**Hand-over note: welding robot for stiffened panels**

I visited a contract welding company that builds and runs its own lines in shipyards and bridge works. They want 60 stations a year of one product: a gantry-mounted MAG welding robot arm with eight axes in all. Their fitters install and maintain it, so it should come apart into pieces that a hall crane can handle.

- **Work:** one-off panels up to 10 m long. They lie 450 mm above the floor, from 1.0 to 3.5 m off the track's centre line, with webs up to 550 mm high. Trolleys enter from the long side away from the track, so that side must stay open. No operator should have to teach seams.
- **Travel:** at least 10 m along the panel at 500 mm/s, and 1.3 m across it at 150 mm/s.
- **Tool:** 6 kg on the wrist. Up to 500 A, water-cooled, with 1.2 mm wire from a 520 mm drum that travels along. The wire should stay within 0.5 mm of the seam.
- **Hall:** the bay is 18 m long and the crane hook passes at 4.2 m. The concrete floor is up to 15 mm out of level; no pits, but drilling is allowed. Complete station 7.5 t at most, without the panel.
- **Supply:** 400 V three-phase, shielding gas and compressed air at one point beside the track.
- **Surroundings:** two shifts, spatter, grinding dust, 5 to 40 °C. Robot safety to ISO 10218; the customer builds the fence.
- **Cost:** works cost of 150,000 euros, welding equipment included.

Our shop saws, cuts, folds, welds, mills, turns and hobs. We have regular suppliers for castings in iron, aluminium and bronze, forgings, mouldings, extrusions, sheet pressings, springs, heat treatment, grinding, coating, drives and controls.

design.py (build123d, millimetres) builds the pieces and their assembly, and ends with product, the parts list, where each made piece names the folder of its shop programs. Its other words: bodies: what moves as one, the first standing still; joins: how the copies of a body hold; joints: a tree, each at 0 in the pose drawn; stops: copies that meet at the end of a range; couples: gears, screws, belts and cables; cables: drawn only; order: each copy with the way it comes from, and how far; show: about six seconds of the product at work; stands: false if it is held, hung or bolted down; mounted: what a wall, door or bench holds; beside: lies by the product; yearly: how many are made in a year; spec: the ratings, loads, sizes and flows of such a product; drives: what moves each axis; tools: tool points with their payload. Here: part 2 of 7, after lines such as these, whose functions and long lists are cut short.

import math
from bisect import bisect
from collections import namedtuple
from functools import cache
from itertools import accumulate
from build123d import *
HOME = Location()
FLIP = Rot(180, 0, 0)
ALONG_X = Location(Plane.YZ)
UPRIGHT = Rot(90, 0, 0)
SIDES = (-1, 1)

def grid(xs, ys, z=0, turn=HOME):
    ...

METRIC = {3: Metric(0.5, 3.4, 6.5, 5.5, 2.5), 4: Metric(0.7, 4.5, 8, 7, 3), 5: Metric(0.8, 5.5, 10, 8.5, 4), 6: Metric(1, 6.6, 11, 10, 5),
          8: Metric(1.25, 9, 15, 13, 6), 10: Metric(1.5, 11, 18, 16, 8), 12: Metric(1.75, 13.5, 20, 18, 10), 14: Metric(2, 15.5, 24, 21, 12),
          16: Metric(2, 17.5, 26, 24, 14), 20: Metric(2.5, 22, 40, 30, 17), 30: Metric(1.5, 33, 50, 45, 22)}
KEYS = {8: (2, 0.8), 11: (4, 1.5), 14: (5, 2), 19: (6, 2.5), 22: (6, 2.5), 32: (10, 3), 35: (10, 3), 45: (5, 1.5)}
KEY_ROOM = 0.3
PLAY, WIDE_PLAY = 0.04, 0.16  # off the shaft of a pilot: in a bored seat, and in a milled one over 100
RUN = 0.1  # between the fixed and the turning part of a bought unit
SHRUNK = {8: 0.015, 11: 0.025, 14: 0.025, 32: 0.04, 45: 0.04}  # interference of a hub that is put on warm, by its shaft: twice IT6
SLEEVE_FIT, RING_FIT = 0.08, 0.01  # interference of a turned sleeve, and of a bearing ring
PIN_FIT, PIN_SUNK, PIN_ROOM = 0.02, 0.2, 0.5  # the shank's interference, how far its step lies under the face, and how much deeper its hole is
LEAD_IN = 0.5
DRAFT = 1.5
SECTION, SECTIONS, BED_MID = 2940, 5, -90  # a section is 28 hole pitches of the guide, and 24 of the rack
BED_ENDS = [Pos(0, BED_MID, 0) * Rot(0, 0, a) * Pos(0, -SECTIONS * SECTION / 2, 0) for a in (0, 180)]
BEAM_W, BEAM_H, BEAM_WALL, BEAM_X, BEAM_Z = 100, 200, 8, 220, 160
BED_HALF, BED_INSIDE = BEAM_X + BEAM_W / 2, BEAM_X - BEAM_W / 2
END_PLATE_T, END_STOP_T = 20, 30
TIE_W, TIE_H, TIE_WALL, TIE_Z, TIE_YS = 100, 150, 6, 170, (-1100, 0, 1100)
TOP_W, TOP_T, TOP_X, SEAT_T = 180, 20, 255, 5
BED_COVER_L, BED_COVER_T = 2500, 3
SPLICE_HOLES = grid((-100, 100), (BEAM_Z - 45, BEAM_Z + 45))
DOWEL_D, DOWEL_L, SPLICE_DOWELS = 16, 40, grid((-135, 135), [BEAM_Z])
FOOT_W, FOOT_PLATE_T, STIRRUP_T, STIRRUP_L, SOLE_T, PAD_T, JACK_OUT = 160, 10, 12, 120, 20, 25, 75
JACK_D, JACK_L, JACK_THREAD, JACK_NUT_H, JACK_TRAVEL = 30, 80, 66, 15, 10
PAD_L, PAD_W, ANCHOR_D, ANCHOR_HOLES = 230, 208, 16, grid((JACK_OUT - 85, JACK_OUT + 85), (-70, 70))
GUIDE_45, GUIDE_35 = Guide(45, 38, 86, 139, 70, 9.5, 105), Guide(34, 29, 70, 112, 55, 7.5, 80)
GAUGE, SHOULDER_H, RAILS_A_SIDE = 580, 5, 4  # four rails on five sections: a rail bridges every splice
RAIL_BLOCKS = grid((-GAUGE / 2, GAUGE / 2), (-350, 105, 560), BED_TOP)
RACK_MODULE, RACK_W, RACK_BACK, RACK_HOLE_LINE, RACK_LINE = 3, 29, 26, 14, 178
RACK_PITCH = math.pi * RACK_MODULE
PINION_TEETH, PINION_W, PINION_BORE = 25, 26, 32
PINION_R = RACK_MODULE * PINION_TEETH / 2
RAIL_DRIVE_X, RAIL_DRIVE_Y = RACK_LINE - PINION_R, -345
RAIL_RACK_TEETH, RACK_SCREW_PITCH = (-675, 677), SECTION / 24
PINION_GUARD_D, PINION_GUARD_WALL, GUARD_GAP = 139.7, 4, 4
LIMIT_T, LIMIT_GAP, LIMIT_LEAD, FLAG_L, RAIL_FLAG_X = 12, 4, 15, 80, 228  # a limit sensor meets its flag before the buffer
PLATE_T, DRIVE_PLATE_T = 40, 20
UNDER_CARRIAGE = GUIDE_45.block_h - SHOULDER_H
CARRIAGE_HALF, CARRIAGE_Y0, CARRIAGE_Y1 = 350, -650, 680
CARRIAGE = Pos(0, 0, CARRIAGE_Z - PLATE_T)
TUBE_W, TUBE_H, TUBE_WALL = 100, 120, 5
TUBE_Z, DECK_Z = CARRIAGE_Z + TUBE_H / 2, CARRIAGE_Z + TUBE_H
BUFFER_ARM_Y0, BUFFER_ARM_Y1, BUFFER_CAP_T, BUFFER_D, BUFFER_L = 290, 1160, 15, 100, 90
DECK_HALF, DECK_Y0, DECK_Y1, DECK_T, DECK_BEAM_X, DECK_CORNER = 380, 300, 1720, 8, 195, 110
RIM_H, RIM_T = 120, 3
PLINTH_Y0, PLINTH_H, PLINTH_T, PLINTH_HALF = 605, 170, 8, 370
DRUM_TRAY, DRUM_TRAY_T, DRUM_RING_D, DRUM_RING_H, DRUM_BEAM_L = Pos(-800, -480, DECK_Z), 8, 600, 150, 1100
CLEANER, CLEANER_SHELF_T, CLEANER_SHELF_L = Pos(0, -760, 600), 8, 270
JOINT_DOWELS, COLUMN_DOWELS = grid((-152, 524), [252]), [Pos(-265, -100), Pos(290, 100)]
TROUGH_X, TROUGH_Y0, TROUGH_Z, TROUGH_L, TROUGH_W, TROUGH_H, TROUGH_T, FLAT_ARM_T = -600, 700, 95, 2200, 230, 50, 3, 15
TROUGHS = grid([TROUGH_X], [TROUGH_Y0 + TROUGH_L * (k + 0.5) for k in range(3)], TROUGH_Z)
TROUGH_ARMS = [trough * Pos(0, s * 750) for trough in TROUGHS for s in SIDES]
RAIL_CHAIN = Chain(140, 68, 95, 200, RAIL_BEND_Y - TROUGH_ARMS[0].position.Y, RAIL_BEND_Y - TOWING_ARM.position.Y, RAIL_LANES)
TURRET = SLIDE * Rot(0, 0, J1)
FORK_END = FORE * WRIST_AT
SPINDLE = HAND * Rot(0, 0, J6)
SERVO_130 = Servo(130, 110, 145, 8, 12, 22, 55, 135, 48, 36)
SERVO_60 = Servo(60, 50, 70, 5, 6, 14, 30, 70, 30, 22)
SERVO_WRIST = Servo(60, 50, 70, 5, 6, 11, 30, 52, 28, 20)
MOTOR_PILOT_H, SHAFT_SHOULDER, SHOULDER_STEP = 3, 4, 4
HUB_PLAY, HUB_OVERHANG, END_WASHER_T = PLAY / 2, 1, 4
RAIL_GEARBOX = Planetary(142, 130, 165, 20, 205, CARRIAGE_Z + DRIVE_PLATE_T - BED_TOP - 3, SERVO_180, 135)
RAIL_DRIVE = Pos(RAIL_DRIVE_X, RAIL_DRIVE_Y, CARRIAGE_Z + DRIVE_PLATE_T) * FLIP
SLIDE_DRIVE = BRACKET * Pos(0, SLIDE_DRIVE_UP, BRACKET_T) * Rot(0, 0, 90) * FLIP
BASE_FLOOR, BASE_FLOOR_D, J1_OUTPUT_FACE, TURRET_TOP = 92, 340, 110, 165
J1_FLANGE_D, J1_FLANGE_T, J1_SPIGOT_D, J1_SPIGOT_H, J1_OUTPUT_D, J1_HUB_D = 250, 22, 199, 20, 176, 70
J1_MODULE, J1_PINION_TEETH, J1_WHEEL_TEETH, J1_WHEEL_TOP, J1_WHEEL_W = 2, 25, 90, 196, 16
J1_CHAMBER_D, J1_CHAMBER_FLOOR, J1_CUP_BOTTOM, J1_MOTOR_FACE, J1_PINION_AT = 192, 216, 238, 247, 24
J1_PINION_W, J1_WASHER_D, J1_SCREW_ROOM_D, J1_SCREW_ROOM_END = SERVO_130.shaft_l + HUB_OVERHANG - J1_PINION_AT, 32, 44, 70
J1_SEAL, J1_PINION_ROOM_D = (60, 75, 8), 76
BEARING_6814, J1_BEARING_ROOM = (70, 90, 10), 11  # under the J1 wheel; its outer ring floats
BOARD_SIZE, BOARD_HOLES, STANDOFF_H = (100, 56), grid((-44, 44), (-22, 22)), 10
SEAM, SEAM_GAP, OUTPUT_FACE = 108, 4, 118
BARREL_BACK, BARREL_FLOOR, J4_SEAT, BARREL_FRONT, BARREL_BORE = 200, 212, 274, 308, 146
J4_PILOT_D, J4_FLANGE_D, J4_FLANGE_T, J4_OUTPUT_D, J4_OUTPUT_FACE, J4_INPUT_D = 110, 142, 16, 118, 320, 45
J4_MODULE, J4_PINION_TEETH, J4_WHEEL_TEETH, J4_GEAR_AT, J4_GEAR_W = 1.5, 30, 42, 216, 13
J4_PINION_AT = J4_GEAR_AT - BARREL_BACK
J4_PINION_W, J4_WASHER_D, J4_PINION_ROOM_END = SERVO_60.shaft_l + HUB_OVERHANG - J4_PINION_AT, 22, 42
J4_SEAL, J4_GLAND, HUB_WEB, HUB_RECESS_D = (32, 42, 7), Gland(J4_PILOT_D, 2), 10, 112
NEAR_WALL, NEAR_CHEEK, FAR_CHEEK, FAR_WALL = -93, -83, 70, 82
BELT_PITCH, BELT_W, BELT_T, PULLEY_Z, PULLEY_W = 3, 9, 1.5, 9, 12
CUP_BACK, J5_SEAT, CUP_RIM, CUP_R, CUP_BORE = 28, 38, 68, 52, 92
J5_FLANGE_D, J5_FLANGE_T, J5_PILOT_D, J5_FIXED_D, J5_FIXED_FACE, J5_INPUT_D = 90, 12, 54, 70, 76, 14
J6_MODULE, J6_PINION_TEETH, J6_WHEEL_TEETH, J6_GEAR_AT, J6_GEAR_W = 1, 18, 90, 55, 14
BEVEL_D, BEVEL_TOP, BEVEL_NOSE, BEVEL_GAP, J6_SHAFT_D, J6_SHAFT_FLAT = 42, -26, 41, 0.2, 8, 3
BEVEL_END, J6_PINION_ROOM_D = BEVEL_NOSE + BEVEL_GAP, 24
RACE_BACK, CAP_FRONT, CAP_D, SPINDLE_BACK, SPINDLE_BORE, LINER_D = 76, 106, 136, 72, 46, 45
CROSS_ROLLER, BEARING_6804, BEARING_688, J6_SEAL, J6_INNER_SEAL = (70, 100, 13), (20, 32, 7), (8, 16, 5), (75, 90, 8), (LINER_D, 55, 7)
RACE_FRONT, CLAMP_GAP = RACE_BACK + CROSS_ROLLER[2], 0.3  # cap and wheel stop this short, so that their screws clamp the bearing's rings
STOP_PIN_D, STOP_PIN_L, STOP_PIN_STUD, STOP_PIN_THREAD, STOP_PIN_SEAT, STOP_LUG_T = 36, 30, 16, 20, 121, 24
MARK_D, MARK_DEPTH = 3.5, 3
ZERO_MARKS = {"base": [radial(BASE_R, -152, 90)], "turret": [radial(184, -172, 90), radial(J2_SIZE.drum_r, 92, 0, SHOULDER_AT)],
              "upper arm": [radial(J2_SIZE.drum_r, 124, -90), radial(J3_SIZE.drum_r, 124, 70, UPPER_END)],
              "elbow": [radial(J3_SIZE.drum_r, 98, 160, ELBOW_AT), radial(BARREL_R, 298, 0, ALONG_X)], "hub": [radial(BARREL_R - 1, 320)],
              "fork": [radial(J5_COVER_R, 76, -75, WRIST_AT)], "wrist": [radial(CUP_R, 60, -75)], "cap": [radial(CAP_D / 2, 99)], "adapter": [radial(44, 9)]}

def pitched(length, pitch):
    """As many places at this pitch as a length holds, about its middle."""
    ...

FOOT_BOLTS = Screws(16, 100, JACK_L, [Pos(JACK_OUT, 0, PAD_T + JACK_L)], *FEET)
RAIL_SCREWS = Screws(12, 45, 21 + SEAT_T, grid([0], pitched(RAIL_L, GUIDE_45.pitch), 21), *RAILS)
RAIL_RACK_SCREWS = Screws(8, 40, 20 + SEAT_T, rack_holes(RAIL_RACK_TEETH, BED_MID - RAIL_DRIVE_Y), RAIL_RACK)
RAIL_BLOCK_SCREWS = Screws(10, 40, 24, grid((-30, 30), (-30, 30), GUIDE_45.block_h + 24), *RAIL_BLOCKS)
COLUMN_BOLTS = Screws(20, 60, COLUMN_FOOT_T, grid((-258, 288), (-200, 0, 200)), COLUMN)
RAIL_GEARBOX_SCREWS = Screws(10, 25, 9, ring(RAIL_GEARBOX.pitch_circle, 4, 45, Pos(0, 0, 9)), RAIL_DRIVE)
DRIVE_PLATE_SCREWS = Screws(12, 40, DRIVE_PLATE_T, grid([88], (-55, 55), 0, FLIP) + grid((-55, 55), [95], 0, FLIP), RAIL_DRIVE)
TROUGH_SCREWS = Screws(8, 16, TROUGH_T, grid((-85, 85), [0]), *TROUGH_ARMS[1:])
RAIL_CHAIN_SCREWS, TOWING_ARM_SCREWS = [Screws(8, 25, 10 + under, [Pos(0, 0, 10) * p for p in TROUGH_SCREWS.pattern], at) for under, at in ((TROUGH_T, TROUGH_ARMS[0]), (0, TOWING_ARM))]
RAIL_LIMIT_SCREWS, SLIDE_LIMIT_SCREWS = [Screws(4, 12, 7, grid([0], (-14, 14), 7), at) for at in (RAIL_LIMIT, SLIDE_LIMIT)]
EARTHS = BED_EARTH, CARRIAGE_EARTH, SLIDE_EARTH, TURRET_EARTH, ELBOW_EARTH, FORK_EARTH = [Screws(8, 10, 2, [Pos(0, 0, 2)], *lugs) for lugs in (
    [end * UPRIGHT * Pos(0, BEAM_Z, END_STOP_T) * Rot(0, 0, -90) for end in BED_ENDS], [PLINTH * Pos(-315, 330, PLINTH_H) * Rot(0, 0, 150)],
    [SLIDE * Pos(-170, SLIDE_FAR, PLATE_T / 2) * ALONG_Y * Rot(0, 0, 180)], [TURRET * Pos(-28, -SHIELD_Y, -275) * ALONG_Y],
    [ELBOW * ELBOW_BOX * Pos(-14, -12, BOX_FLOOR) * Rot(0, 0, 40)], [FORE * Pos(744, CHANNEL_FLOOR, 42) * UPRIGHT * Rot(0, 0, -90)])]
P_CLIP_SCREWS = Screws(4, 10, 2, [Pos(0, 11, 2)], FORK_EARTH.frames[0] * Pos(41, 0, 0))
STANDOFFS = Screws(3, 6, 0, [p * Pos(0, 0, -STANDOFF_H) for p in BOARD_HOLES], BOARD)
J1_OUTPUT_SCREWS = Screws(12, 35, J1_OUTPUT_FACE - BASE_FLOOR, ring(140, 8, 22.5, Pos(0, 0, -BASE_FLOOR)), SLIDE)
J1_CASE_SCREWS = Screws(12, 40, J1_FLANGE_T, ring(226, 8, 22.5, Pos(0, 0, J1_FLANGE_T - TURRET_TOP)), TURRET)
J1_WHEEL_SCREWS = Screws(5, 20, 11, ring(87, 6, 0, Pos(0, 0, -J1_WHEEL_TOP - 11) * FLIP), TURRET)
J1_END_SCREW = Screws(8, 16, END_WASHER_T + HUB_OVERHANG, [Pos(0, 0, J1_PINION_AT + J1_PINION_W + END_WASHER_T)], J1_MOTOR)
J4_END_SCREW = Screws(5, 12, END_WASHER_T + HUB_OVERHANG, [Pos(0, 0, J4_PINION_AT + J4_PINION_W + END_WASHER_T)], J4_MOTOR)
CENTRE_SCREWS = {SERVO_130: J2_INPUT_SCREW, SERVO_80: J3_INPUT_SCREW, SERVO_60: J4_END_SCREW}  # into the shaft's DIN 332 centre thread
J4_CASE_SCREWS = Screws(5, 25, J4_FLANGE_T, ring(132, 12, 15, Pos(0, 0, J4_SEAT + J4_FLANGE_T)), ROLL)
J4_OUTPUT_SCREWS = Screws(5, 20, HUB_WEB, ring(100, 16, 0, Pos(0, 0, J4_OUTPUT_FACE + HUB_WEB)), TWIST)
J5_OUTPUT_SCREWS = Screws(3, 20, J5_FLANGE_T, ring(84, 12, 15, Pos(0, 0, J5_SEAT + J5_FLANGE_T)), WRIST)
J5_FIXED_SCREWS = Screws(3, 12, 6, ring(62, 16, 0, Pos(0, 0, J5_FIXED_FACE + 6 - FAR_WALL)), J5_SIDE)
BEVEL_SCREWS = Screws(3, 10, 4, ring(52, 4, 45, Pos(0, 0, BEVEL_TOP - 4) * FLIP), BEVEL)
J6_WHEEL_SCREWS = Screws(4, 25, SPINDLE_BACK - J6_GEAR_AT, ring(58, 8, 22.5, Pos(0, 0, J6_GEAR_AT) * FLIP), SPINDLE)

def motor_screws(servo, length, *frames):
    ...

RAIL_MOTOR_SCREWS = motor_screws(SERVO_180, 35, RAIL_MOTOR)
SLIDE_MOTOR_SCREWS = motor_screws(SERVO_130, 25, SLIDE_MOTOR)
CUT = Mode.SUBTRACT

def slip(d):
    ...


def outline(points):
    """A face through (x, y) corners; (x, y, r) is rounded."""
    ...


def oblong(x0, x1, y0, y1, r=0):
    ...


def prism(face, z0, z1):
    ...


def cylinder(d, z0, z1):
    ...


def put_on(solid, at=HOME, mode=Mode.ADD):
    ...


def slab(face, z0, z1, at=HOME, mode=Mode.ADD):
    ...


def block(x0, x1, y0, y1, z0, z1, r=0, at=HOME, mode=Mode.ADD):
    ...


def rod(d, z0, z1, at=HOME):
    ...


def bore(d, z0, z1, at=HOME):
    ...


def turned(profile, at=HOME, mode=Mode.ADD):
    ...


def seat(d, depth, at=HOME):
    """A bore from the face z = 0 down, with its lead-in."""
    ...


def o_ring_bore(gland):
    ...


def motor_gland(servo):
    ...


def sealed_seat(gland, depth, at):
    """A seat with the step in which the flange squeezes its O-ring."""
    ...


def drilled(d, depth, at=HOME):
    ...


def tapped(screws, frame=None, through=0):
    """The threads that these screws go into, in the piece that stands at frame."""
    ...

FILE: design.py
def clearance(screws, frame=None, sink=0):
    """The holes that these screws pass, counterbored by sink."""
    bore(METRIC[screws.size].hole, -screws.grip, 0, screws.seen_from(frame))
    if sink:
        bore(METRIC[screws.size].sink, 0, sink, screws.seen_from(frame))


def zero_mark(link):
    drilled(MARK_D, MARK_DEPTH + 3, [at * Pos(0, 0, 3) for at in ZERO_MARKS[link]])


def key(d, z0, z1, at=HOME):
    width, high = KEYS[d]
    block(d / 2 - 2, d / 2 + high, (PLAY - width) / 2, (width - PLAY) / 2, z0, z1, at=at)


def keyed_bore(d, z0, z1, fit=0, at=HOME):
    width, high = KEYS[d]
    bore(d + fit, z0, z1, at)
    block(0, d / 2 + high + KEY_ROOM, -width / 2, width / 2, z0, z1, at=at, mode=CUT)


def flatted_bore(z0, z1, fit):
    put_on(cylinder(J6_SHAFT_D + fit, z0, z1) & prism(oblong(-J6_SHAFT_D, J6_SHAFT_FLAT + max(fit, 0), -J6_SHAFT_D, J6_SHAFT_D), z0, z1), mode=CUT)


def box_tube(w, h, wall, z0, z1, at=HOME):
    block(-w / 2, w / 2, -h / 2, h / 2, z0, z1, 1.5 * wall, at)
    block(wall - w / 2, w / 2 - wall, wall - h / 2, h / 2 - wall, z0, z1, 0.5 * wall, at, CUT)


def folded(line, t, r, y0, y1):
    """Sheet of thickness t along a middle line of (x, z) corners, bent at inside radius r, from y0 to y1."""
    ways = [(Vector(b) - Vector(a)).normalized() for a, b in zip(line, line[1:])]
    faces = {1: [], -1: []}
    for k, corner in enumerate(line):
        before, after = ways[max(k - 1, 0)], ways[min(k, len(ways) - 1)]
        left = Vector(-before.Y - after.Y, before.X + after.X) / (1 + before.dot(after))
        turn = before.cross(after).Z
        for side, corners in faces.items():
            p = Vector(corner) + left * (side * t / 2)
            corners.append((p.X, p.Y, 0 if abs(turn) < 1e-6 else r if turn * side > 0 else r + t))
    slab(outline(faces[1] + faces[-1][::-1]), -y1, -y0, UPRIGHT)


def drafted(shape, z0, z1, at=HOME):
    """A solid on shape(0) at z0 that narrows toward z1 by the draft; shape(inset) gives its outline."""
    inset = abs(z1 - z0) * math.tan(math.radians(DRAFT))
    return at * Solid.make_loft([(Pos(0, 0, z) * shape(i)).outer_wire() for z, i in ((z0, 0), (z1, inset))], True)


def ridge(z, way, at=HOME):
    """All that lies short of z, seen along way (1 or -1); that end falls away by the draft on both sides of the XZ plane, where the mould parts."""
    drop = 400 * math.tan(math.radians(1.1))
    return at * ALONG_X * prism(outline([(0, z), (400, z - way * drop), (400, z - way * 1500), (-400, z - way * 1500), (-400, z - way * drop)]), -500, 500)


# The arm's gears are finish-hobbed on their ground bores from steel that is hardened and tempered beforehand, so that no quench warps them; their flanks aren't ground
# Only the small, slow J6 pinion is hardened after hobbing: its flanks carry 640 MPa at the rated torque, five times as often as its wheel's
def backlash(module):
    """What is taken off each tooth. The J6 pair is a last stage: its pinion is hobbed to suit the measured centres, for 0.05 at the wire."""
    return 0.015 if module == J6_MODULE else round(0.05 * module, 3)


def gear_outline(module, teeth):
    """Involute teeth of 20 degrees, the first on +x."""
    pitch = module * teeth / 2
    base, tip, root = pitch * math.cos(math.radians(20)), pitch + module, pitch - 1.25 * module
    involute = lambda r: math.tan(math.acos(base / r)) - math.acos(base / r)
    half = lambda r: (math.pi * module / 2 - backlash(module)) / (2 * pitch) + involute(pitch) - involute(max(r, base))
    point = lambda r, a: (r * math.cos(a), r * math.sin(a))
    radii = [max(base, root) + (tip - max(base, root)) * k / 4 for k in range(5)]
    edges = []
    for k in range(teeth):
        a, b = 2 * math.pi * k / teeth, 2 * math.pi * (k + 1) / teeth
        for side in SIDES:
            edges.append(Edge.make_spline([Vector(point(r, a + side * half(r))) for r in radii]))
            if root < base:
                edges.append(Edge.make_line(point(root, a + side * half(root)), point(base, a + side * half(root))))
        edges.append(Edge.make_line(point(tip, a - half(tip)), point(tip, a + half(tip))))
        edges.append(Edge.make_line(point(root, a + half(root)), point(root, b - half(root))))
    return Face(Wire.combine(edges)[0])


def section(x, y0, y1, z0, z1, n, mid):
    """The outline across a link at x, widest at height mid, from where both halves lean in by the draft. n: 2 an ellipse, 6 nearly square."""
    y, half, edges = (y0 + y1) / 2, (y1 - y0) / 2, []
    for high in (z1 - mid, z0 - mid):
        lean = math.tan(math.radians(DRAFT)) * abs(high)
        turns = [k * math.pi / 400 for k in range(401)]
        rise = [abs(math.sin(t)) ** (2 / n) if 0 < k < 400 else 0 for k, t in enumerate(turns)]
        fine = [Vector(x, y + (half - lean * r) * math.copysign(abs(math.cos(t)) ** (2 / n), math.cos(t)), mid + high * r) for t, r in zip(turns, rise)]
        run = [0, *accumulate((b - a).length for a, b in zip(fine, fine[1:]))]
        spots = [(bisect(run, s := run[-1] * k / 12) - 1, s) for k in range(1, 12)]
        points = [fine[0], *(fine[i] + (fine[i + 1] - fine[i]) * ((s - run[i]) / (run[i + 1] - run[i])) for i, s in spots), fine[-1]]
        ways = [Vector(0, -lean, way * high).normalized() * (run[-1] / 12) for way in (1, -1)]
        edges.append(Edge.make_spline(points, ways, parameters=list(range(13)), scale=False))
    return Wire(edges)


def even(rows, count=13):
    """Rows at even steps, on curves that pass through the given ones and never overshoot them."""
    steps = [b[0] - a[0] for a, b in zip(rows, rows[1:])]
    rates = [[(v - u) / h for u, v in zip(a, b)] for a, b, h in zip(rows, rows[1:], steps)]
    slopes = [rates[0], *([2 * p * q / (p + q) if p * q > 0 else 0 for p, q in zip(a, b)] for a, b in zip(rates, rates[1:])), rates[-1]]
    out = []
    for i in range(count):
        s, k = i * sum(steps) / (count - 1), 0
        while k < len(steps) - 1 and s > steps[k]:
            s, k = s - steps[k], k + 1
        t, h = s / steps[k], steps[k]
        out.append([(1 + 2 * t) * (1 - t) ** 2 * a + t * (1 - t) ** 2 * h * p + t * t * (3 - 2 * t) * b + t * t * (t - 1) * h * q
                    for a, b, p, q in zip(rows[k], rows[k + 1], slopes[k], slopes[k + 1])])
    return out


def body(rows, mid=None, wall=0, at=Plane.XY):
    """A smooth solid along x through the rows; with wall, the room inside it."""
    rows = even(rows)
    near = [(rows[max(k - 1, 0)], rows[min(k + 1, len(rows) - 1)]) for k in range(len(rows))]
    rows = [(r[0], *(r[i] + wall * math.hypot(1, (b[i] - a[i]) / (b[0] - a[0])) * (1 if i % 2 else -1) for i in range(1, 5)), r[5]) for r, (a, b) in zip(rows, near)]
    return Solid.make_loft([at * section(*r, (r[3] + r[4]) / 2 if mid is None else mid) for r in rows])


# ================================================================ Standard parts
@cache
def make_screw(size, length):
    head, socket, tip = METRIC[size].head / 2, METRIC[size].key, min(0.12 * size, 0.6)
    with BuildPart() as screw:
        turned([(0, -length), (size / 2 - tip, -length), (size / 2, tip - length), (size / 2, 0), (head, 0), (head, 0.9 * size), (head - 0.09 * size, size), (0, size)])
        slab(hexagon(socket), 0.45 * size, size, mode=CUT)
    return screw.part


def hexagon(across):
    return outline([(across / math.sqrt(3) * math.cos(k * math.pi / 3), across / math.sqrt(3) * math.sin(k * math.pi / 3)) for k in range(6)])


@cache
def make_bolt(length):
    with BuildPart() as bolt:
        turned([(0, -length), (9.4, -length), (10, 0.6 - length), (10, 0), (0, 0)])
        slab(hexagon(30), 0, 12.5)
    return bolt.part


@cache
def make_nut(size=20, across=30, high=18):
    with BuildPart() as nut:
        slab(hexagon(across), 0, high)
        bore(size, 0, high)
    return nut.part


@cache
def make_jack_screw():
    with BuildPart() as jack:
        turned([(0, 0), (JACK_D / 2 - 1, 0), (JACK_D / 2, 1), (JACK_D / 2, JACK_THREAD), (0, JACK_THREAD)])
        slab(hexagon(24), JACK_THREAD, JACK_L)
        bore(METRIC[FOOT_BOLTS.size].hole, 0, JACK_L)
    return jack.part


@cache
def make_floor_anchor():
    with BuildPart() as anchor:  # without the length that is set in the concrete
        rod(ANCHOR_D, 0, PAD_T + 24)
        rod(30, PAD_T, PAD_T + 3)
        slab(hexagon(24), PAD_T + 3, PAD_T + 18)
    return anchor.part


@cache
def make_set_screw(size, length):
    with BuildPart() as screw:
        turned([(0, -length), (size / 2 - 0.6, -length), (size / 2, 0.6 - length), (size / 2, 0), (0, 0)])
        slab(hexagon(size / 2), -size / 2, 0, mode=CUT)
    return screw.part


@cache
def make_dowel(d, length):
    with BuildPart() as dowel:
        turned([(0, 0), (0.4 * d, 0), (d / 2, d / 10), (d / 2, length - d / 10), (0.4 * d, length), (0, length)])
    return dowel.part


@cache
def make_diamond_pin(size):
    """Its head, above z = 0, is relieved along x: it bears on two lands, and leaves the distance to the other fit free."""
    d, r = size.head_d, (size.shank_d + PIN_FIT) / 2
    land, waist, end = d / 10, 0.35 * d, -size.shank_l
    diamond = outline([(waist, 0), (land, d / 2), (-land, d / 2), (-waist, 0), (-land, -d / 2), (land, -d / 2)])
    with BuildPart() as pin:
        turned([(0, end), (r - LEAD_IN, end), (r, end + LEAD_IN), (r, 0), (slip(d) / 2, 0), (slip(d) / 2, size.head_l - land), (d / 2 - land, size.head_l), (0, size.head_l)])
        put_on(cylinder(2 * d, 0, size.head_l) - prism(diamond, 0, size.head_l), mode=CUT)
    return pin.part


@cache
def make_bearing_ring(size, outer):
    inside, outside, width = size
    depth = 0.32 * (outside - inside)
    with BuildPart() as bearing:
        rod(outside if outer else inside + depth, 0, width)
        bore(inside + depth + RUN if outer else inside, 0, width)
        if outer:
            bore(outside - depth, 0, 0.3, [HOME, Pos(0, 0, width - 0.3)])
    return bearing.part


@cache
def make_j1_bearing_ring(outer):
    inside, outside, width = BEARING_6814
    track = lambda play: [(inside / 2 + 1, width / 2 - 2 - play), ((inside + outside) / 4 + play, width / 2), (inside / 2 + 1, width / 2 + 2 + play)]
    with BuildPart() as bearing:
        add(make_bearing_ring(BEARING_6814, outer))
        turned(track(RUN * outer), mode=CUT if outer else Mode.ADD)  # the balls, which locate the floating ring
    return bearing.part


@cache
def make_lip_seal(size):
    inside, outside, width = size[0] / 2, size[1] / 2, size[2]
    with BuildPart() as seal:
        turned([(outside, 0), (outside, width), (outside - 1.5, width), (outside - 1.5, 1.5), (inside + 2, 1.5), (inside + 1.2, width - 1), (inside - 0.2, width - 1),
                (inside - 0.2, width - 2), (inside + 1, 0)])
    return seal.part


@cache
def make_o_ring(gland):
    with BuildPart() as o_ring:
        Torus((o_ring_bore(gland) + gland.cord) / 2, gland.cord / 2)
    return o_ring.part


@cache
def make_grommet(hole, wall):
    r = hole / 2
    with BuildPart() as grommet:
        turned([(r - 2, -3), (r - 0.5, -3), (r + 0.1, 0), (r + 0.1, wall), (r + 3, wall), (r + 3, wall + 3, 1.5), (r - 2, wall + 3, 1.5)])
    return grommet.part


@cache
def make_p_clip():
    with BuildPart() as clip:  # takes the pull and the twist of J4 off the earth lug
        block(-5, 5, 0, 17, 0, P_CLIP_SCREWS.grip, 2)
        rod(9.6, -5, 5, Pos(0, 0, 4.8) * ALONG_X)
        bore(4, -5, 5, Pos(0, 0, 4.8) * ALONG_X)
        clearance(P_CLIP_SCREWS)
    return clip.part


@cache
def make_earth_lug():
    with BuildPart() as lug:
        slab(outline([(-8, -8, 7), (8, -8, 7), (16, -3), (16, 3), (8, 8, 7), (-8, 8, 7)]), 0, BED_EARTH.grip)
        rod(8, 12, 30, Pos(0, 0, 4.5) * ALONG_X)
        clearance(BED_EARTH)
    return lug.part


@cache
def make_standoff():
    with BuildPart() as standoff:
        slab(hexagon(5.5), 0, STANDOFF_H)
        rod(3, -STANDOFFS.length, 0)
        bore(3, 3, STANDOFF_H)
    return standoff.part


@cache
def make_buffer(d, length, stud):
    with BuildPart() as buffer:
        turned([(0, -stud), (stud / 2, -stud), (stud / 2, 0), (d / 2, 0), (d / 2, length, d / 8), (0, length)])
    return buffer.part


@cache
def make_stop_pin():
    with BuildPart() as pin:
        rod(STOP_PIN_STUD, -STOP_PIN_THREAD, 0)
        rod(STOP_PIN_D, 0, STOP_PIN_L)
        slab(hexagon(12), STOP_PIN_L - 10, STOP_PIN_L, mode=CUT)
    return pin.part


# ================================================================ Servo motors and reducers
def motor_housing(servo, z0, z1):
    """A length of the square housing, with its corners fluted for the screws."""
    half = servo.frame / 2
    flute = half - servo.pitch_circle / math.sqrt(8) + METRIC[servo.screw].head / 2 + 1.5
    quarter = [(half, half - flute - 2), (half - 2, half - flute), (half - flute, half - flute, METRIC[servo.screw].head / 2), (half - flute, half - 2), (half - flute - 2, half)]
    corners = [(x * c - y * s, x * s + y * c, *r) for c, s in ((1, 0), (0, 1), (-1, 0), (0, -1)) for x, y, *r in quarter]
    slab(outline(corners), z0, z1)


def magnet_d(servo):
    return round(0.5 * servo.frame)


def tail_d(servo):
    return round(0.6 * servo.shaft)


@cache
def make_stator(servo):
    half = servo.frame / 2
    with BuildPart() as stator:
        block(-half, half, -half, half, -servo.flange, 0, servo.screw)
        motor_housing(servo, -servo.stator_l, -servo.flange)
        rod(slip(servo.pilot), 0, MOTOR_PILOT_H)
        bore(magnet_d(servo) + 1, -servo.stator_l, -servo.flange - 4)
        bore(servo.shaft + SHOULDER_STEP + RUN, -servo.flange - 4, MOTOR_PILOT_H)
        clearance(motor_screws(servo, 0))
    return stator.part


@cache
def make_rotor(servo):
    with BuildPart() as rotor:
        rod(servo.shaft + SHOULDER_STEP, -servo.flange - 5, SHAFT_SHOULDER)
        rod(servo.shaft, SHAFT_SHOULDER, servo.shaft_l)
        rod(magnet_d(servo), RUN - servo.stator_l, -servo.flange - 4 - RUN)
        rod(tail_d(servo), -servo.stator_l - servo.brake_l - 10, 1 - servo.stator_l)
        key(servo.shaft, round(0.35 * servo.shaft_l), servo.shaft_l - 2)
        if servo in CENTRE_SCREWS:
            tapped(CENTRE_SCREWS[servo])
    return rotor.part


@cache
def make_brake(servo):
    with BuildPart() as brake:
        motor_housing(servo, -servo.stator_l - servo.brake_l, -servo.stator_l)
        bore(tail_d(servo) + RUN, -servo.stator_l - servo.brake_l, -servo.stator_l)
    return brake.part


@cache
def make_encoder(servo):
    front, r = -servo.stator_l - servo.brake_l, min(0.42 * servo.frame, 44)
    back = front - servo.encoder_l
    with BuildPart() as encoder:
        turned([(0, front), (r, front), (r, back, 4), (0, back)])
        bore(tail_d(servo) + RUN, front - 11, front)
        block(-r / 2, r / 2, -r / 3, r / 3, back, back + 0.6, 2, mode=CUT)
    return encoder.part


def plug_places(servo):
    """The angled power and encoder receptacles on the motor's +x side."""
    return [Pos(servo.frame / 2, 0, z) * ALONG_X * Rot(0, 0, turn) for z, turn in ((-0.6 * servo.stator_l, -40), (-servo.stator_l - servo.brake_l / 2, -15))]


@cache
def make_motor_plug():
    with BuildPart() as plug:
        block(-11, 11, -11, 11, 0, 3, 3)
        turned([(0, 3), (9.5, 3), (9.5, 30, 5), (0, 30)])
        turned([(0, 0), (8, 0), (8, 22), (9.5, 22), (9.5, 42), (7.5, 46), (7.5, 60), (0, 60)], Pos(0, 0, 19) * ALONG_X)
    return plug.part


def tail_plug_place(servo):
    """On the back of a small motor's encoder; the lead leaves along x."""
    return Pos(0, 0, -servo.stator_l - servo.brake_l - servo.encoder_l) * FLIP


@cache
def make_tail_plug():
    with BuildPart() as plug:  # one keyed plug for power, brake and encoder
        block(-18, 10, -7, 7, 0, 2, 2)
        rod(15, -18, 12, Pos(0, 0, 8) * ALONG_X)
    return plug.part


def spacer_profile(servo, end):
    """A ring from the shoulder of the motor's shaft to the hub that bears on it."""
    inside, outside = (servo.shaft + RUN) / 2, servo.shaft / 2 + KEYS[servo.shaft][1] + 2
    return [(inside, SHAFT_SHOULDER), (outside, SHAFT_SHOULDER), (outside, end), (inside, end)]


J1_SPACER, J4_SPACER, PULLEY_SPACER = spacer_profile(SERVO_130, J1_PINION_AT), spacer_profile(SERVO_60, J4_PINION_AT), spacer_profile(SERVO_WRIST, PULLEY_Z)


def spacer(servo, profile):
    with BuildPart() as collar:
        turned(profile)
        keyed_bore(servo.shaft, 0, servo.shaft_l, RUN)
    return collar.part


@cache
def make_j1_spacer():
    return spacer(SERVO_130, J1_SPACER)


@cache
def make_j4_spacer():
    return spacer(SERVO_60, J4_SPACER)


@cache
def make_pulley_spacer():
    return spacer(SERVO_WRIST, PULLEY_SPACER)


def end_washer_profile(d, screw):
    """Down from the screw's head."""
    inside, outside = METRIC[screw.size].hole / 2, d / 2
    return [(inside, -END_WASHER_T), (outside, -END_WASHER_T), (outside, -LEAD_IN), (outside - LEAD_IN, 0), (inside, 0)]


J1_WASHER_PROFILE, J4_WASHER_PROFILE = end_washer_profile(J1_WASHER_D, J1_END_SCREW), end_washer_profile(J4_WASHER_D, J4_END_SCREW)


def end_washer(profile):
    with BuildPart() as washer:
        turned(profile)
    return washer.part


@cache
def make_j1_end_washer():
    return end_washer(J1_WASHER_PROFILE)


@cache
def make_j4_end_washer():
    return end_washer(J4_WASHER_PROFILE)


def motor_socket(servo, screws, frame, at):
    """The sealed pilot and the threads for a motor that stands at at."""
    sealed_seat(motor_gland(servo), MOTOR_PILOT_H + 1, at * FLIP)
    tapped(screws, frame)


def gearbox_motor_screws(box):
    return (RAIL_MOTOR_SCREWS, RAIL_DRIVE) if box is RAIL_GEARBOX else (SLIDE_MOTOR_SCREWS, SLIDE_DRIVE)


def hub_screw(box):
    """The set screw that holds the sun's keyed hub on the motor's shaft, seen from the motor; a key reaches it through the adapter."""
    return Pos(-box.motor.shaft / 2 - 8, 0, 20) * Rot(0, -90, 0)


@cache
def make_gearbox(box, screws):
    half, adapter, back = box.frame / 2, box.motor.frame / 2, -box.length
    with BuildPart() as gearbox:
        block(-half, half, -half, half, -box.flange, 0, 10)
        turned([(0, -box.flange), (half - 2, -box.flange), (half - 2, 0.4 * back), (half - 6, 0.4 * back), (half - 6, 0.45 * back), (half, 0.45 * back),
                (half, back + 48), (half - 3, back + 48), (half - 3, back + 44), (half, back + 44), (half, back + 30), (0, back + 30)])
        block(-adapter, adapter, -adapter, adapter, back, back + 30, 12, Rot(0, 0, box.motor_turn))
        rod(slip(box.pilot), 0, 8)
        rod(70, 8, box.shaft_l - PINION_W - 18)
        bore(box.motor.shaft + 20 + RUN, back, back + box.motor.shaft_l + 8)
        bore(box.frame - 30, back + box.motor.shaft_l + 8, -box.flange)
        bore(PINION_BORE + 8 + RUN, -box.flange, box.shaft_l)
        tapped(screws, through=box.flange)
        seat(box.motor.pilot, MOTOR_PILOT_H + 1, Pos(0, 0, back) * FLIP)
        tapped(*gearbox_motor_screws(box))
        bore(10, 0, box.motor.frame, Pos(0, 0, back) * Rot(0, 0, box.motor_turn) * hub_screw(box))
    return gearbox.part


@cache
def make_gearbox_input(box):
    end = box.motor.shaft_l - box.length
    with BuildPart() as sun:
        rod(box.motor.shaft + 20, 10 - box.length, end + 8 + RUN)
        rod(box.motor.shaft + 30, end + 8 + RUN, end + 16)
        keyed_bore(box.motor.shaft, 10 - box.length, end + 1, HUB_PLAY)
        bore(8, -10, 3, Pos(0, 0, -box.length) * hub_screw(box))
    return sun.part


@cache
def make_gearbox_output(box):
    with BuildPart() as carrier:
        rod(box.frame - 30 - RUN, box.motor.shaft_l - box.length + 16 + RUN, -box.flange - RUN)
        rod(PINION_BORE + 8, -box.flange - RUN, box.shaft_l - PINION_W)
        rod(PINION_BORE, box.shaft_l - PINION_W, box.shaft_l)
        key(PINION_BORE, box.shaft_l - PINION_W + 2, box.shaft_l - 2)
    return carrier.part


@cache
def make_j1_reducer_case():
    with BuildPart() as case:
        rod(slip(J1_SPIGOT_D), -TURRET_TOP - J1_SPIGOT_H, -J1_OUTPUT_FACE - 8)
        rod(J1_FLANGE_D, -TURRET_TOP, J1_FLANGE_T - TURRET_TOP)
        bore(164 + RUN, -TURRET_TOP - J1_SPIGOT_H, -J1_OUTPUT_FACE)
        bore(J1_OUTPUT_D + RUN, -TURRET_TOP - J1_SPIGOT_H, -TURRET_TOP - 10 + RUN)
        clearance(J1_CASE_SCREWS)
    return case.part


@cache
def make_j1_reducer_shaft():
    with BuildPart() as shaft:
        rod(slip(J1_OUTPUT_D), -J1_OUTPUT_FACE - 8 + RUN, -J1_OUTPUT_FACE)
        rod(164, -TURRET_TOP - 10, -J1_OUTPUT_FACE - 7)
        rod(J1_OUTPUT_D, -TURRET_TOP - J1_SPIGOT_H, -TURRET_TOP - 10)
        bore(80 + RUN, -TURRET_TOP - J1_SPIGOT_H, -J1_OUTPUT_FACE)
        bore(90, -J1_OUTPUT_FACE - 20, -J1_OUTPUT_FACE)
        tapped(J1_OUTPUT_SCREWS)
    return shaft.part


@cache
def make_j1_reducer_input():
    with BuildPart() as hub:
        rod(88, -J1_OUTPUT_FACE - 20 + RUN, -J1_OUTPUT_FACE - 14)
        rod(80, -J1_WHEEL_TOP, -J1_OUTPUT_FACE - 15)
        rod(100, -J1_WHEEL_TOP, -TURRET_TOP - J1_SPIGOT_H - RUN)
        rod(J1_HUB_D - PLAY, -J1_WHEEL_TOP - 10, -J1_WHEEL_TOP)
        bore(J1_SEAL[0] + 2, -J1_CUP_BOTTOM, 0)
        tapped(J1_WHEEL_SCREWS, through=10)
    return hub.part


@cache
def make_cycloid_case(size, screws):
    with BuildPart() as case:
        rod(slip(size.body_d), size.back, SEAM - 4)
        rod(size.flange_d, size.seat, size.seat + size.flange_t)
        bore(size.output_d + RUN, size.back, SEAM)
        bore(size.output_d + 10 + RUN, size.back + 10 - RUN, SEAM - 14 + RUN)
        clearance(screws)
    return case.part


@cache
def make_cycloid_output(size, screws):
    with BuildPart() as output:
        rod(slip(size.output_d), size.back, OUTPUT_FACE)
        rod(size.output_d + 10, size.back + 10, SEAM - 14)
        bore(size.motor.shaft + 4 + RUN, size.back, SEAM)
        tapped(screws)
    return output.part


@cache
def make_cycloid_input(size):
    end = size.motor_face + size.motor.shaft_l
    with BuildPart() as gear:
        rod(size.motor.shaft + 18, size.motor_face + 8, end + 12)
        rod(size.motor.shaft + 4, end + 12, SEAM - 4)
        keyed_bore(size.motor.shaft, size.motor_face, end, HUB_PLAY)
        clearance(CENTRE_SCREWS[size.motor], CENTRE_SCREWS[size.motor].frames[0] * Pos(0, 0, -size.motor_face), 10)
    return gear.part


@cache
def make_j4_reducer_case():
    with BuildPart() as case:
        rod(slip(J4_PILOT_D), J4_SEAT - 12, J4_SEAT)
        rod(J4_FLANGE_D, J4_SEAT, J4_SEAT + J4_FLANGE_T)
        bore(J4_INPUT_D + 5 + RUN, J4_SEAT - 12, J4_SEAT)
        bore(90 + RUN, J4_SEAT - 6, J4_SEAT + J4_FLANGE_T)
        bore(100 + RUN, J4_SEAT + 2 - RUN, J4_SEAT + 10 + RUN)
        clearance(J4_CASE_SCREWS)
    return case.part


@cache
def make_j4_reducer_output():
    with BuildPart() as output:
        rod(slip(J4_OUTPUT_D), J4_SEAT + J4_FLANGE_T + 0.5, J4_OUTPUT_FACE)
        rod(90, J4_SEAT, J4_OUTPUT_FACE)
        rod(100, J4_SEAT + 2, J4_SEAT + 10)
        bore(J4_INPUT_D + 5 + RUN, J4_SEAT, J4_OUTPUT_FACE)
        tapped(J4_OUTPUT_SCREWS)
    return output.part

@cache
def make_j4_wave_generator():
    with BuildPart() as generator:
        rod(J4_INPUT_D, J4_GEAR_AT - 1, J4_GEAR_AT + J4_GEAR_W)
        rod(J4_INPUT_D + 5, J4_GEAR_AT + J4_GEAR_W, J4_OUTPUT_FACE - 2)
        rod(80, J4_SEAT - 6 + RUN, J4_SEAT - RUN)
        key(J4_INPUT_D, J4_GEAR_AT + 1, J4_GEAR_AT + J4_GEAR_W - 1)
        bore(J4_SEAL[0] + 4, BARREL_FLOOR, J4_OUTPUT_FACE)
    return generator.part


@cache
def make_j5_reducer_output():
    with BuildPart() as output:
        rod(slip(J5_PILOT_D), J5_SEAT - 2, J5_SEAT)
        rod(J5_FLANGE_D, J5_SEAT, J5_SEAT + J5_FLANGE_T)
        bore(56 + RUN, J5_SEAT + 3, J5_SEAT + J5_FLANGE_T)
        bore(64 + RUN, J5_SEAT + 3 - RUN, J5_SEAT + 8 + RUN)
        clearance(J5_OUTPUT_SCREWS)
    return output.part


@cache
def make_j5_reducer_case():
    with BuildPart() as case:
        rod(slip(J5_FIXED_D), J5_SEAT + J5_FLANGE_T + 0.5, J5_FIXED_FACE)
        rod(56, J5_SEAT + 3, J5_FIXED_FACE)
        rod(64, J5_SEAT + 3, J5_SEAT + 8)
        bore(J5_INPUT_D + 4 + RUN, J5_SEAT + 20, J5_FIXED_FACE)
        bore(48 + RUN, J5_SEAT, J5_SEAT + 20 + RUN)
        tapped(J5_FIXED_SCREWS, FORK_END)
    return case.part


@cache
def make_j5_wave_generator():
    pulley = FAR_WALL + PULLEY_Z
    with BuildPart() as generator:
        rod(48, J5_SEAT + 3, J5_SEAT + 20)
        rod(J5_INPUT_D + 4, J5_SEAT + 20, pulley)
        rod(J5_INPUT_D, pulley, pulley + PULLEY_W)
        key(J5_INPUT_D, pulley + 1, pulley + PULLEY_W - 1)
    return generator.part


@cache
def make_bevel_gearbox():
    with BuildPart() as case:
        rod(slip(BEVEL_D), BEVEL_TOP, BEVEL_NOSE)
        block(-BEVEL_D, BEVEL_D, -BEVEL_D, -19, BEVEL_TOP, BEVEL_END, mode=CUT)
        block(-23, 23, -23, 23, BEVEL_TOP - 4, BEVEL_TOP, 4)
        bore(16 + RUN, -12 - RUN, 12 + RUN, UPRIGHT)
        bore(13, 12, BEVEL_D, UPRIGHT)
        bore(34 + RUN, 14 - RUN, 32 + RUN)
        bore(12 + RUN, 0, BEVEL_END)
        clearance(BEVEL_SCREWS)
    return case.part


@cache
def make_bevel_input():
    with BuildPart() as pinion:
        rod(16, -12, 12)
        flatted_bore(-5, 12, PLAY / 2)
    return pinion.part


@cache
def make_bevel_output():
    with BuildPart() as carrier:
        rod(34, 14, 32)
        rod(12, 8 + RUN, J6_GEAR_AT)
        rod(J6_SHAFT_D, J6_GEAR_AT, J6_GEAR_AT + J6_GEAR_W)
        key(J6_SHAFT_D, J6_GEAR_AT + 1, J6_GEAR_AT + J6_GEAR_W - 1)
    return carrier.part


def pulley_r(teeth):
    return teeth * BELT_PITCH / (2 * math.pi)


@cache
def make_pulley(teeth, shaft):
    r = pulley_r(teeth)  # at the pitch line, without its teeth
    with BuildPart() as pulley:
        turned([(0, 0), (r + 2, 0), (r + 2, 1), (r, 1), (r, PULLEY_W - 1), (r + 2, PULLEY_W - 1), (r + 2, PULLEY_W), (0, PULLEY_W)])
        flatted_bore(0, PULLEY_W, -SHRUNK[shaft]) if shaft == J6_SHAFT_D else keyed_bore(shaft, 0, PULLEY_W, -SHRUNK[shaft])
    return pulley.part


@cache
def make_belt(belt):
    def loop(out):
        a, b = pulley_r(belt.large) + out, pulley_r(belt.small) + out
        s = (a - b) / belt.centres
        c = math.sqrt(1 - s * s)
        p, q, u, v = (a * s, a * c), (a * s, -a * c), (belt.centres + b * s, b * c), (belt.centres + b * s, -b * c)
        return Face(Wire([Edge.make_three_point_arc(p, (-a, 0), q), Edge.make_line(q, v), Edge.make_three_point_arc(v, (belt.centres + b, 0), u), Edge.make_line(u, p)]))

    with BuildPart() as band:
        slab(loop(BELT_T), 0, BELT_W)
        slab(loop(0), 0, BELT_W, mode=CUT)
    return band.part


# ================================================================ Guides, racks and gears
def rail_profile(guide, play=0):
    w, h = guide.width / 2 + play, guide.height + play
    half = [(w, 0), (w, 0.3 * guide.height), (w - 5, 0.43 * guide.height), (w - 5, 0.6 * guide.height), (w, 0.75 * guide.height), (w, h - 3), (w - 3, h)]
    return outline(half + [(-x, z) for x, z in half[::-1]])


@cache
def make_guide_rail(guide, length, screws):
    with BuildPart() as rail:
        slab(rail_profile(guide), -length / 2, length / 2, UPRIGHT)
        clearance(screws, sink=guide.height)
    return rail.part


@cache
def make_guide_block(guide, screws):
    w, end = guide.block_w / 2, guide.block_l / 2
    with BuildPart() as runner:
        block(-w, w, 18 - end, end - 18, guide.gap, guide.block_h)
        block(1 - w, w - 1, -end, end, guide.gap, guide.block_h - 2)
        slab(rail_profile(guide, 0.04), -end, end, UPRIGHT, CUT)
        tapped(screws)
    return runner.part


@cache
def make_rack(teeth, screws):
    """One run of racks, butted end to end; a gap is at x = 0."""
    pitch, flank = RACK_PITCH, math.tan(math.radians(20)) * RACK_MODULE
    root, tip = pitch / 4 - 1.25 * flank, pitch / 4 + flank
    tooth = [(root, -1.25 * RACK_MODULE), (tip, RACK_MODULE), (pitch - tip, RACK_MODULE), (pitch - root, -1.25 * RACK_MODULE)]
    crest = [(k * pitch + x, y) for k in range(*teeth) for x, y in tooth]
    with BuildPart() as rack:
        put_on(prism(outline([(crest[-1][0], -RACK_BACK), (crest[0][0], -RACK_BACK)] + crest), 0, RACK_W))
        clearance(screws, sink=RACK_W)
    return rack.part


def keyed_gear(module, teeth, width, shaft, play=0):
    """Without play, it is shrunk on."""
    fit = play or -SHRUNK[shaft]
    with BuildPart() as gear:
        slab(gear_outline(module, teeth), 0, width)
        seat(shaft + fit, width, FLIP)
        keyed_bore(shaft, 0, width, fit)
    return gear.part


@cache
def make_rack_pinion():
    return keyed_gear(RACK_MODULE, PINION_TEETH, PINION_W, PINION_BORE)


@cache
def make_j1_pinion():
    return keyed_gear(J1_MODULE, J1_PINION_TEETH, J1_PINION_W, SERVO_130.shaft, HUB_PLAY)


@cache
def make_j4_pinion():
    return keyed_gear(J4_MODULE, J4_PINION_TEETH, J4_PINION_W, SERVO_60.shaft, HUB_PLAY)


@cache
def make_j4_wheel():
    return keyed_gear(J4_MODULE, J4_WHEEL_TEETH, J4_GEAR_W, J4_INPUT_D)


@cache
def make_j6_pinion():
    return keyed_gear(J6_MODULE, J6_PINION_TEETH, J6_GEAR_W, J6_SHAFT_D)


J1_WHEEL = TURRET * Pos(0, 0, -J1_WHEEL_TOP - J1_WHEEL_W)
J6_WHEEL = SPINDLE * Pos(0, 0, J6_GEAR_AT)


J1_JOURNAL_R, J1_JOURNAL_TOP, J1_REGISTER = (BEARING_6814[0] + RING_FIT) / 2, J1_WHEEL_TOP + J1_WHEEL_W - J1_CHAMBER_FLOOR, 10.5
J1_JOURNAL_END = J1_JOURNAL_TOP - BEARING_6814[2]
J1_WHEEL_HUB = [(J1_JOURNAL_R - LEAD_IN, J1_JOURNAL_END), (J1_JOURNAL_R, J1_JOURNAL_END + LEAD_IN), (J1_JOURNAL_R, J1_JOURNAL_TOP), (37.5, J1_JOURNAL_TOP), (37.5, 0)]
J6_HUB_D, J6_HUB_TOP, J6_REGISTER_FLOOR = CROSS_ROLLER[0] + 7, RACE_BACK - J6_GEAR_AT, SPINDLE_BACK - CLAMP_GAP - J6_GEAR_AT


@cache
def make_j1_wheel():
    with BuildPart() as wheel:
        slab(gear_outline(J1_MODULE, J1_WHEEL_TEETH), 0, J1_WHEEL_W)
        turned([(0, J1_JOURNAL_END), *J1_WHEEL_HUB, (0, 0)])
        seat(J1_HUB_D, J1_REGISTER, Pos(0, 0, J1_WHEEL_W))
        bore(J1_SEAL[0] + 2, J1_JOURNAL_END, J1_WHEEL_W)
        clearance(J1_WHEEL_SCREWS, J1_WHEEL, J1_WHEEL_W - J1_WHEEL_SCREWS.grip)
    return wheel.part


@cache
def make_j6_wheel():
    with BuildPart() as wheel:
        slab(gear_outline(J6_MODULE, J6_WHEEL_TEETH), 0, J6_GEAR_W)
        rod(J6_HUB_D, J6_GEAR_W, J6_HUB_TOP)
        seat(CROSS_ROLLER[0] + PLAY, J6_HUB_TOP - J6_REGISTER_FLOOR, Pos(0, 0, J6_HUB_TOP))
        bore(SPINDLE_BORE, 0, J6_HUB_TOP)
        clearance(J6_WHEEL_SCREWS, J6_WHEEL)
    return wheel.part


# ================================================================ Bed
@cache
def make_bed_beam():
    with BuildPart() as beam:
        box_tube(BEAM_W, BEAM_H, BEAM_WALL, END_PLATE_T - SECTION / 2, SECTION / 2 - END_PLATE_T)
    return beam.part


@cache
def make_bed_tie():
    with BuildPart() as tie:
        box_tube(TIE_W, TIE_H, TIE_WALL, -BED_INSIDE, BED_INSIDE)
    return tie.part


BED_RIB = (RACK_LINE + RACK_BACK - TOP_X, (GAUGE - GUIDE_45.width) / 2 - TOP_X)


def bed_holes(length):
    """The screws of guide and rack, each with their places along this length of the bed."""
    return (RAIL_SCREWS, grid([GAUGE / 2 - TOP_X], pitched(length, GUIDE_45.pitch))), (RAIL_RACK_SCREWS, grid([RACK_LINE + RACK_HOLE_LINE - TOP_X], pitched(length, RACK_SCREW_PITCH)))


@cache
def make_bed_flange():
    with BuildPart() as flange:
        block(-TOP_W / 2, TOP_W / 2, -SECTION / 2, SECTION / 2, -TOP_T, 0)
        for screws, places in bed_holes(SECTION):
            bore(screws.size, -TOP_T, 0, places)
    return flange.part


@cache
def make_bed_seat():
    with BuildPart() as strip:
        block(-TOP_W / 2, TOP_W / 2, -SECTION / 4, SECTION / 4, -SEAT_T, 0)
        block(*BED_RIB, -SECTION / 4, SECTION / 4, 0, SHOULDER_H)  # the shoulders for rack and guide
        for screws, places in bed_holes(SECTION / 2):
            bore(METRIC[screws.size].hole, -SEAT_T, 0, places)
    return strip.part


@cache
def make_bed_end_plate():
    with BuildPart() as plate:
        block(-BED_HALF, BED_HALF, BEAM_Z - BEAM_H / 2, BEAM_Z + BEAM_H / 2, 0, END_PLATE_T, 3)
        bore(METRIC[20].hole, 0, END_PLATE_T, SPLICE_HOLES)
        bore(DOWEL_D, 0, END_PLATE_T, SPLICE_DOWELS)
        bore(30, 0, END_PLATE_T, grid((-BEAM_X, BEAM_X), [BEAM_Z]))  # vents
    return plate.part


@cache
def make_bed_cover():
    with BuildPart() as cover:
        block(2 - BED_INSIDE, BED_INSIDE - 2, -BED_COVER_L / 2, BED_COVER_L / 2, 0, BED_COVER_T, 3)
    return cover.part


@cache
def make_end_stop():
    low, top = BEAM_Z - 85, DECK_Z - 12
    with BuildPart() as stop:
        slab(outline([(-135, low, 5), (135, low, 5), (135, 240, 20), (60, top, 15), (-60, top, 15), (-135, 240, 20)]), 0, END_STOP_T)
        bore(METRIC[20].hole, 0, END_STOP_T, SPLICE_HOLES)
        tapped(BED_EARTH, BED_ENDS[0] * UPRIGHT)
    return stop.part


@cache
def make_rail_flag():
    with BuildPart() as flag:
        block(-10, 10, -FLAG_L / 2, FLAG_L / 2, 0, UNDER_CARRIAGE - SHOULDER_H - LIMIT_T - LIMIT_GAP)
    return flag.part


@cache
def make_foot_plate():
    with BuildPart() as plate:
        block(-FOOT_W / 2 - 8, FOOT_W / 2 + 8, 60, 238, 0, FOOT_PLATE_T, 4)
        bore(12, 0, FOOT_PLATE_T, grid((-55, 55), (150, 215)) + grid([0], [180]))  # for plug welds
    return plate.part


STIRRUP_LINE = [(s * (FOOT_W - STIRRUP_T) / 2, z) for s, z in ((-1, 115), (-1, STIRRUP_T / 2), (1, STIRRUP_T / 2), (1, 115))]
STRONG_BEND_R = 16


@cache
def make_foot_stirrup():
    with BuildPart() as stirrup:
        folded(STIRRUP_LINE, STIRRUP_T, STRONG_BEND_R, 0, STIRRUP_L)
        slab(outline([(30, 115), (STIRRUP_L, 50), (STIRRUP_L, 115)]), -FOOT_W, FOOT_W, ALONG_X, CUT)
        bore(METRIC[JACK_D].hole, 0, STIRRUP_T, Pos(0, JACK_OUT - FOOT_PLATE_T))
    return stirrup.part


@cache
def make_foot_sole():
    with BuildPart() as sole:
        block(-45, 45, -50, 50, 0, SOLE_T)
        bore(JACK_D, 0, SOLE_T)
    return sole.part


def anchor_plate():
    block(JACK_OUT - PAD_L / 2, JACK_OUT + PAD_L / 2, -PAD_W / 2, PAD_W / 2, 0, PAD_T, 4)
    bore(ANCHOR_D + 2, 0, PAD_T, ANCHOR_HOLES)


@cache
def make_floor_pad():
    with BuildPart() as pad:
        anchor_plate()
        tapped(FOOT_BOLTS, through=PAD_T)
    return pad.part


@cache
def make_trough_arm():
    with BuildPart() as arm:
        block(-TROUGH_W / 2, -BED_HALF - TROUGH_X, -25, 25, -TROUGH_T - FLAT_ARM_T, -TROUGH_T)
        tapped(TROUGH_SCREWS, through=FLAT_ARM_T)
    return arm.part


TROUGH_LINE = [(s * (TROUGH_W - TROUGH_T) / 2, z) for s, z in ((-1, TROUGH_H), (-1, -TROUGH_T / 2), (1, -TROUGH_T / 2), (1, TROUGH_H))]


@cache
def make_chain_trough():
    with BuildPart() as trough:
        folded(TROUGH_LINE, TROUGH_T, THIN_BEND_R, 1 - TROUGH_L / 2, TROUGH_L / 2 - 1)
        for arm in TROUGH_ARMS[:2]:
            clearance(TROUGH_SCREWS, TROUGH_SCREWS.frames[0] * arm.inverse() * TROUGHS[0])
    return trough.part


# ================================================================ Carriage
CARRIAGE_OUTLINE = (-CARRIAGE_HALF, CARRIAGE_HALF, CARRIAGE_Y0, CARRIAGE_Y1, 10)
# The front blocks lie against their shoulder, and the rear ones have room to follow their rail
BLOCK_SEATS = ((-CARRIAGE_HALF, (GUIDE_45.block_w - GAUGE) / 2 + 3), ((GAUGE - GUIDE_45.block_w) / 2, CARRIAGE_HALF))
MESH_SLOT, PINION_WAY_D = (-9.5, 9.5, -7.25, 7.25, 7), 110
OILER_D, RACK_OILER, CARRIAGE_DRAIN = 7, Pos(RACK_LINE, -500), Pos(-100, 560)


@cache
def make_carriage_plate():
    with BuildPart() as plate:
        slab(oblong(*CARRIAGE_OUTLINE), 0, PLATE_T)
        for x0, x1 in BLOCK_SEATS:
            block(x0, x1, CARRIAGE_Y0, CARRIAGE_Y1, 0, SHOULDER_H, mode=CUT)
        bore(PINION_WAY_D, 0, PLATE_T, Pos(RAIL_DRIVE_X, RAIL_DRIVE_Y))  # the pinion lifts out through it
        for runner in RAIL_BLOCKS:
            clearance(RAIL_BLOCK_SCREWS, RAIL_BLOCKS[0] * runner.inverse() * CARRIAGE, PLATE_T)
        tapped(COLUMN_BOLTS, CARRIAGE, PLATE_T)
        bore(DOWEL_D, 0, PLATE_T, COLUMN_DOWELS)
        bore(OILER_D, 0, PLATE_T, [RACK_OILER, CARRIAGE_DRAIN])
        for screws in (DRIVE_PLATE_SCREWS, RAIL_LIMIT_SCREWS):
            tapped(screws, CARRIAGE)
    return plate.part


@cache
def make_drive_plate():
    with BuildPart() as plate:  # slides in its slots to set the mesh, and lifts off with gearbox and pinion
        block(-84, 118, -76, 123, 0, DRIVE_PLATE_T, 8)
        seat(RAIL_GEARBOX.pilot, DRIVE_PLATE_T, FLIP)
        clearance(RAIL_GEARBOX_SCREWS, sink=DRIVE_PLATE_T)
        block(*MESH_SLOT[:4], -DRIVE_PLATE_T, 0, MESH_SLOT[4], DRIVE_PLATE_SCREWS.pattern, CUT)
    return plate.part


@cache
def make_towing_arm():
    with BuildPart() as arm:
        block(-RAIL_CHAIN.end_w / 2 - 5, -DECK_BEAM_X - TUBE_W / 2 - TROUGH_X, -50, 50, -FLAT_ARM_T, 0)
        tapped(TOWING_ARM_SCREWS, through=FLAT_ARM_T)
    return arm.part


PINION_GUARD_H, RACK_WAY = UNDER_CARRIAGE - GUARD_GAP, round(PINION_R - RACK_MODULE) - GUARD_GAP


@cache
def make_pinion_guard():
    with BuildPart() as guard:
        rod(PINION_GUARD_D, 0, PINION_GUARD_H)
        bore(PINION_GUARD_D - 2 * PINION_GUARD_WALL, 0, PINION_GUARD_H)
        block(RACK_WAY, PINION_GUARD_D, -PINION_GUARD_D, PINION_GUARD_D, PINION_GUARD_H - RACK_W, PINION_GUARD_H, mode=CUT)
    return guard.part


def carriage_tube(length):
    with BuildPart() as tube:
        box_tube(TUBE_W, TUBE_H, TUBE_WALL, 0, length)
    return tube.part


@cache
def make_buffer_arm():
    return carriage_tube(BUFFER_ARM_Y1 - BUFFER_ARM_Y0)


@cache
def make_deck_beam():
    return carriage_tube(DECK_Y1 - DECK_Y0 - 20)


@cache
def make_drum_beam():
    return carriage_tube(DRUM_BEAM_L)


@cache
def make_buffer_cap():
    with BuildPart() as cap:
        block(-TUBE_W / 2, TUBE_W / 2, -TUBE_H / 2 - 20, TUBE_H / 2 - 2, 0, BUFFER_CAP_T, 6)
        bore(12, 0, BUFFER_CAP_T, Pos(0, -18))
    return cap.part


@cache
def make_deck_plate():
    half = [(DECK_HALF - DECK_CORNER, 0, 10), (DECK_HALF, DECK_CORNER, 10), (DECK_HALF, DECK_Y1 - DECK_Y0, 10)]
    with BuildPart() as deck:
        slab(outline(half + [(-x, y, r) for x, y, r in half[::-1]]), 0, DECK_T)
        bore(120, 0, DECK_T, grid((-GAUGE / 2, GAUGE / 2), [RAIL_BLOCKS[-1].position.Y - DECK_Y0]))  # over the guide blocks' screws
    return deck.part


RIM_LINE = [(s * x, y) for s in SIDES for x, y in [(PLINTH_HALF - 2, PLINTH_Y0 - DECK_Y0), (PLINTH_HALF - 2, DECK_CORNER + 5), (DECK_HALF - DECK_CORNER - 5, 12)][::-s]]
PLINTH_LINE = [(s * (PLINTH_HALF - PLINTH_T / 2), z) for s, z in ((-1, 0), (-1, PLINTH_H - PLINTH_T / 2), (1, PLINTH_H - PLINTH_T / 2), (1, 0))]
SHELF_LINE = [(-(TUBE_W + CLEANER_SHELF_T) / 2, -190), (-(TUBE_W + CLEANER_SHELF_T) / 2, -CLEANER_SHELF_T / 2), (60, -CLEANER_SHELF_T / 2)]
GUARD_LINE, GUARD_T, GUARD_H = [(-125, 0), (0, 0), (0, 110)], 3, 280
THIN_BEND_R, THICK_BEND_R = 4, 10


@cache
def make_deck_rim():
    with BuildPart() as rim:
        folded(RIM_LINE, RIM_T, THIN_BEND_R, -RIM_H, 0)
    return rim.part
